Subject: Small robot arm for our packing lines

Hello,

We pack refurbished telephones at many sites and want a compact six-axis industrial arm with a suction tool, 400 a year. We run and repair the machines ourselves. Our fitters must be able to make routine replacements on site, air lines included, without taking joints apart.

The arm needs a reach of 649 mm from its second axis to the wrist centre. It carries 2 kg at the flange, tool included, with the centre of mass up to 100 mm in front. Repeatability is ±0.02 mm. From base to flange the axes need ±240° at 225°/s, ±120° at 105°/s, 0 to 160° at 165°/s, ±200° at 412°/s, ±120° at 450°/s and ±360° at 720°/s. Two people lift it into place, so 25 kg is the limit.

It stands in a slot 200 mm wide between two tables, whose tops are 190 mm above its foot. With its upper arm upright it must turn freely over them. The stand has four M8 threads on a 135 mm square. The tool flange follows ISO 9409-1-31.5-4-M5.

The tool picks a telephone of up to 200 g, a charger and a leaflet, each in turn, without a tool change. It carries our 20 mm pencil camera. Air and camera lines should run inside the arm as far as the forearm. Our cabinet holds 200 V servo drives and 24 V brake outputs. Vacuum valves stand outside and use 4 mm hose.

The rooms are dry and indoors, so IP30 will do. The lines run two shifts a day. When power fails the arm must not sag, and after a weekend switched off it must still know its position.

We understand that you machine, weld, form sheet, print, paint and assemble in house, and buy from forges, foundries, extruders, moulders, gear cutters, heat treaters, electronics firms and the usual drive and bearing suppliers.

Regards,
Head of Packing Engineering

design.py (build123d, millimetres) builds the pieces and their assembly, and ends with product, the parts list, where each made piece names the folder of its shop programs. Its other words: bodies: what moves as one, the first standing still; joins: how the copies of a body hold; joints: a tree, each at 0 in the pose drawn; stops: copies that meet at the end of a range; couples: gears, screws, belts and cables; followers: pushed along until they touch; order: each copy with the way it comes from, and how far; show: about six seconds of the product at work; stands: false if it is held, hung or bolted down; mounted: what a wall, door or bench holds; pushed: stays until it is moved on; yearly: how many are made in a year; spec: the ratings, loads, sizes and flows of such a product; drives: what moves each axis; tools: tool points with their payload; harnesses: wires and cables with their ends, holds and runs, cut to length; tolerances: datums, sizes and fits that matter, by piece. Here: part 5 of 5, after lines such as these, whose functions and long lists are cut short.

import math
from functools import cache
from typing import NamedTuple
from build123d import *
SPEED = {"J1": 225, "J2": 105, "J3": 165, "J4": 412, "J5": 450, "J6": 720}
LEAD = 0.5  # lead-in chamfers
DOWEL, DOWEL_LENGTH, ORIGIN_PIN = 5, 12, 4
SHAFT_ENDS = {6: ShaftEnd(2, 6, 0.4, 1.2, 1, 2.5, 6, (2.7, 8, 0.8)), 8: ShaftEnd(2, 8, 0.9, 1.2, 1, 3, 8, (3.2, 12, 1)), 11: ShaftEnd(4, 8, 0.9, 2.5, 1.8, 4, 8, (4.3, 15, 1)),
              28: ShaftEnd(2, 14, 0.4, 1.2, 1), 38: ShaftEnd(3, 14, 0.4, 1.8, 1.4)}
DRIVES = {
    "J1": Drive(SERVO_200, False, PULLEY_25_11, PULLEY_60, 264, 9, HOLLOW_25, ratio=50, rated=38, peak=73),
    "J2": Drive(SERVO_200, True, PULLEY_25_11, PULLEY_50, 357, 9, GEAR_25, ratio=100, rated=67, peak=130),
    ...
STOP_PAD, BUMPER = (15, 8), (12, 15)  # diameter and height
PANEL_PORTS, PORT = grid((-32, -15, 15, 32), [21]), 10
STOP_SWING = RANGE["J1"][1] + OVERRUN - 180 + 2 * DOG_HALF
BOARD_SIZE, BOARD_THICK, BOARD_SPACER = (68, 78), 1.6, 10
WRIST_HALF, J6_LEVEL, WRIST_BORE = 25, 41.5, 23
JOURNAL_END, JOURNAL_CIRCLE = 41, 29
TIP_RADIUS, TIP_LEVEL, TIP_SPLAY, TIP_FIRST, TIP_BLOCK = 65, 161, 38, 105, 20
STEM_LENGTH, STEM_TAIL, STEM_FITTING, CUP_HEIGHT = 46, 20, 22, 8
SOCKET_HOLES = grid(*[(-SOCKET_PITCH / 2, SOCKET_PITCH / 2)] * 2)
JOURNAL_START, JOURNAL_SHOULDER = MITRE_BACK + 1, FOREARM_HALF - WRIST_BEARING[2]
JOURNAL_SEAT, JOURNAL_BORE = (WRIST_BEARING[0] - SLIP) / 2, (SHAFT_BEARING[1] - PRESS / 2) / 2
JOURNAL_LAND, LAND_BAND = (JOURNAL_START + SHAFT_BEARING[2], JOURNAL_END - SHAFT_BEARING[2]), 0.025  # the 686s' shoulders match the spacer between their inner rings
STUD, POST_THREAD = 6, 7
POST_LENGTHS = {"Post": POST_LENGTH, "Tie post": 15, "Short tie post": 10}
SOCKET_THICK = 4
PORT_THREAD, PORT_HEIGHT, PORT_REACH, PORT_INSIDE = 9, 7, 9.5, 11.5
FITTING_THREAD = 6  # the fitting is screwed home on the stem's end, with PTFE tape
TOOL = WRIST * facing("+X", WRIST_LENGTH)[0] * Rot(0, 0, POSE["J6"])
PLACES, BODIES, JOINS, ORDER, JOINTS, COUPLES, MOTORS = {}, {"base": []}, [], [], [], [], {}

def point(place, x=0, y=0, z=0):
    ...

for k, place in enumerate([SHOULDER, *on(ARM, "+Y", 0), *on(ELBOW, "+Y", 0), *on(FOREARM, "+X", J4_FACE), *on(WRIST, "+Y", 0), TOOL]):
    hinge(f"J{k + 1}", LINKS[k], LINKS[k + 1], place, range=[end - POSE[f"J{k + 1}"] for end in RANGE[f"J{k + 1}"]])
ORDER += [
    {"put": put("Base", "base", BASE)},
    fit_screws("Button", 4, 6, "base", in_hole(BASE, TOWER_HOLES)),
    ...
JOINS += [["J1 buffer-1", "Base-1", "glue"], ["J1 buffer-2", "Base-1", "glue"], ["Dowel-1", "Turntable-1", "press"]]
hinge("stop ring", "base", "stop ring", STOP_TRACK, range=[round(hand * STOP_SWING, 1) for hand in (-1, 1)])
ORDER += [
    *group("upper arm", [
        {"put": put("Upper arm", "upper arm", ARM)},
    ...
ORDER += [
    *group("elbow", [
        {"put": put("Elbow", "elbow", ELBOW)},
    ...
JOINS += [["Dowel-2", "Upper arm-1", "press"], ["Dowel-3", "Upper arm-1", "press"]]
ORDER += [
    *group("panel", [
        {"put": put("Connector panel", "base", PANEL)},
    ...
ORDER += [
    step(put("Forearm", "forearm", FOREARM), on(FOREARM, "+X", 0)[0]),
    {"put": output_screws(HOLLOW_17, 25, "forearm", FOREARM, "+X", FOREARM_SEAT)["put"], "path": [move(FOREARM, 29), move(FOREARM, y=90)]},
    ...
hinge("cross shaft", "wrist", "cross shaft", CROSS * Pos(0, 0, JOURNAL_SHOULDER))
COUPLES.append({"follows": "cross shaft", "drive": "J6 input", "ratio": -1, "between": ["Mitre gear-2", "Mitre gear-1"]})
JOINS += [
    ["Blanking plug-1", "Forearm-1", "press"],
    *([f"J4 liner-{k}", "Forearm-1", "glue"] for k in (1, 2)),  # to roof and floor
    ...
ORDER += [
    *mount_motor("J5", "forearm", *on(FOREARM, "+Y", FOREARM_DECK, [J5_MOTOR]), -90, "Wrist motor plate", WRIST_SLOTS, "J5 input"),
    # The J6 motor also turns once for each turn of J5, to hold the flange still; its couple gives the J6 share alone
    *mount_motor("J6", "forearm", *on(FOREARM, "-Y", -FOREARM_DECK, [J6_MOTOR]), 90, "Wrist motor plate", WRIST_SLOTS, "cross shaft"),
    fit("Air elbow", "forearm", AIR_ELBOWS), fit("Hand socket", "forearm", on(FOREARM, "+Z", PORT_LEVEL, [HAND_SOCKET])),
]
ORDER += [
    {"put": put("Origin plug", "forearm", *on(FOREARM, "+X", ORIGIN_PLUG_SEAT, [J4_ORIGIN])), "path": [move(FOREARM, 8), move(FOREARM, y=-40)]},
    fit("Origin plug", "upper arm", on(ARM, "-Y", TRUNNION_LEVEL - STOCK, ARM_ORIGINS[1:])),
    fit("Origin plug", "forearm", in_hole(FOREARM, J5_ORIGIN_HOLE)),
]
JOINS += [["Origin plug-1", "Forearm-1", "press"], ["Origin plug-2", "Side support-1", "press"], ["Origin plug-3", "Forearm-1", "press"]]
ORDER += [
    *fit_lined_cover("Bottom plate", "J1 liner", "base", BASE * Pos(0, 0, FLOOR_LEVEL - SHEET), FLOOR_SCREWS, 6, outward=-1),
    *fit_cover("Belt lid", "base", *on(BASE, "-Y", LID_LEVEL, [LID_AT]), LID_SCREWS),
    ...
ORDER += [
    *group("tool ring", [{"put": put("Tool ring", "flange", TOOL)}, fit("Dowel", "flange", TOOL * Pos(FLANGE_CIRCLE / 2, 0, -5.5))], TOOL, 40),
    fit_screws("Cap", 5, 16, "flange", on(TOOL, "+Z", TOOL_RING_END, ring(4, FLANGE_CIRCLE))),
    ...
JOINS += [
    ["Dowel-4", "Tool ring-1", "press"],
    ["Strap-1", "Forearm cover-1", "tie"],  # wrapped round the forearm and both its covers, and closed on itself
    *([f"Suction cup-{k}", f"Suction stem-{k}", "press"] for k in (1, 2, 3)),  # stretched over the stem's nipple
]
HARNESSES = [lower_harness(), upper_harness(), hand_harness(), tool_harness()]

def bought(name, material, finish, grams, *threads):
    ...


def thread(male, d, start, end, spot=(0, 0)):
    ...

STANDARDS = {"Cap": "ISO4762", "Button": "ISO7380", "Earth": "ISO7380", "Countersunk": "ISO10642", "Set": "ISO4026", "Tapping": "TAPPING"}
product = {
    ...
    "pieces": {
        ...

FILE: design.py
        **{f"Key {end.key}x{end.key_length}": bought(f"parallel key DIN 6885 A {end.key}x{end.key}x{end.key_length}", "steel C45", "steel", end.key ** 2 * end.key_length / 135)
           for end in SHAFT_ENDS.values()},
        **{f"End washer M{end.screw}": bought("wide washer {}x{}x{}".format(*end.washer), "steel", "zinc steel", end.washer[1] ** 2 / 180) for end in SHAFT_ENDS.values() if end.screw},
        **{name: bought(f"hexagon standoff M4x{length}, male-female", "aluminium", "aluminium", 0.115 * length, thread(True, 4, 0, -STUD), thread(False, 4, length, length - POST_THREAD))
           for name, length in POST_LENGTHS.items()},
        "Board spacer": bought("hexagon standoff M3x10, female", "brass", "nickel", 1.6, thread(False, 3, 0, BOARD_SPACER)),
        **{name: bought("urethane bumper {}x{}, 90 Shore A, with M4 stud".format(*size), "polyurethane rubber", "black rubber", 3, thread(True, 4, 0, -STUD))
           for name, size in (("Bumper", BUMPER), ("Stop pad", STOP_PAD))},
        "Grease cap": bought("knurled screw cap 15 with M4 stud", "PA6", "black plastic", 2, thread(True, 4, 0, -STUD)),
        "Tie saddle": bought("cable tie saddle for M4", "PA6", "white plastic", 0.8),
        "Blanking plug": bought("rubber blanking plug for a 38 mm hole", "rubber NBR", "grey rubber", 5),
        "Origin plug": bought(f"rubber blanking plug for a {ORIGIN_PIN} mm hole", "rubber NBR", "grey rubber", 0.1),
        **{name: bought(f"circular rear-mount receptacle, 37 crimp contacts, 500 V 5 A, key {key}", "aluminium", "dark grey paint", 45,
                        *(thread(False, 3, 0, -SOCKET_THICK, spot) for spot in SOCKET_HOLES)) for name, key in (("Power socket", "N"), ("Signal socket", "W"))},
        "Air union": bought("bulkhead union M10x1, push-in at both ends for 4 mm hose", "brass", "nickel", 12, thread(True, PORT, 0, -PORT_THREAD)),
        "Air elbow": bought("bulkhead swivel elbow M10x1, push-in at both ends for 4 mm hose", "brass", "black plastic", 11, thread(True, PORT, 0, -PORT_THREAD)),
        "Hose union": bought("four-way push-in union block for 4 mm hose", "PBT-GF30", "black plastic", 16),
        "Hand socket": bought("M8 panel receptacle, 5 poles, with screened lead", "brass", "nickel", 6, thread(True, 8, 0, -PORT_THREAD), thread(True, 8, 3, 9)),
        "Hand plug": bought("M8 angled cable plug, 5 poles", "TPU", "black plastic", 6, thread(False, 8, 0, 6.5)),
        "Camera": bought("pencil camera 20 mm, 5 V 1 W, with lead", "aluminium", "black paint", 40),
        "Suction stem": bought("suction cup holder M6", "brass", "nickel", 14, thread(True, 6, TIP_BLOCK / 2, -STEM_TAIL)),
        "Stem fitting": bought("push-in fitting for 4 mm hose, M6 female", "brass", "nickel", 6, thread(False, 6, 0, FITTING_THREAD)),
        "Suction cup": bought("flat suction cup 13", "silicone", "dark grey rubber", 0.4),
        "Strap": bought("hook-and-loop strap 30 wide", "fabric", "black fabric", 9),
        "Washer M3": {"bought": "ISO7089 M3"},
        "Washer M4": {"bought": "ISO7089 M4"},
        "Earth lock washer": bought("serrated lock washer DIN 6798 A4.3", "spring steel", "zinc steel", 0.2),
        "Bulkhead nut": bought("lock nut M10x1, 12 across flats", "brass", "nickel", 1.2, thread(False, PORT, 0, 3)),
        "Thin nut M6": {"bought": "ISO4035 M6"},
        **{name: {"bought": f"{STANDARDS[name.split()[0]]} {name.split()[-1]}", "finish": "zinc steel" if "Earth" in name else "blackened steel"}
           for name in PLACES if " screw " in name},
    },
    "bodies": BODIES,
    "joins": JOINS,
    "joints": JOINTS,
    "stops": [{"joint": "stop ring", "at": round(hand * STOP_SWING, 1), "between": ["Stop ring-1", f"J1 buffer-{k}"]} for k, hand in ((1, -1), (2, 1))],
    "followers": [{"joint": "stop ring", "between": ["Stop ring-1", "Turntable-1"], "pushed": True}],
    "couples": COUPLES,
    "drives": [{"joint": axis, "by": [f"{axis} stator-1", f"{axis} rotor-1"], "rated": drive.rated, "peak": drive.peak, "speed": SPEED[axis], "brake": drive.brake,
                **({"with": "J5"} if axis == "J6" else {})} for axis, drive in DRIVES.items()],
    "tools": [{"on": "Tool flange-1", "at": point(TOOL), "payload_kg": 2}],
    "harnesses": HARNESSES,
    "order": ORDER,
    "show": [
        {"move": {"J2": 6, "J3": 2, "J5": -6}, "seconds": 0.8},
        {"move": {"J2": -14, "J3": -4, "J5": 12}, "seconds": 0.8},
        {"move": {"J1": 53, "J2": -26, "J3": -45, "J4": -44, "J5": -15, "J6": 60}, "seconds": 1.4},
        {"move": {"J1": 96, "J2": -12, "J3": 36, "J4": -80, "J5": -25, "J6": 30}, "seconds": 1.6},
        {"move": {"J1": 0, "J2": 0, "J3": 0, "J4": 0, "J5": 0, "J6": 0}, "seconds": 1.6},
    ],
    "tolerances": {"Wrist journal": {"general": "ISO 2768-mK", "datums": [[JOURNAL_CIRCLE / 2, 0, WRIST_HALF], [JOURNAL_SEAT, 0, JOURNAL_SHOULDER]],
                                     "features": [{"at": [JOURNAL_BORE - LEAD, 0, z], "place": LAND_BAND} for z in JOURNAL_LAND]}},
    "stands": False,
    "mounted": ["Base-1"],
    "spec": {"grams": 21400, "ip": 30, "mates": [["Tool flange-1", "PCD 31.5"], ["Base-1", "holes 135"]]},
}
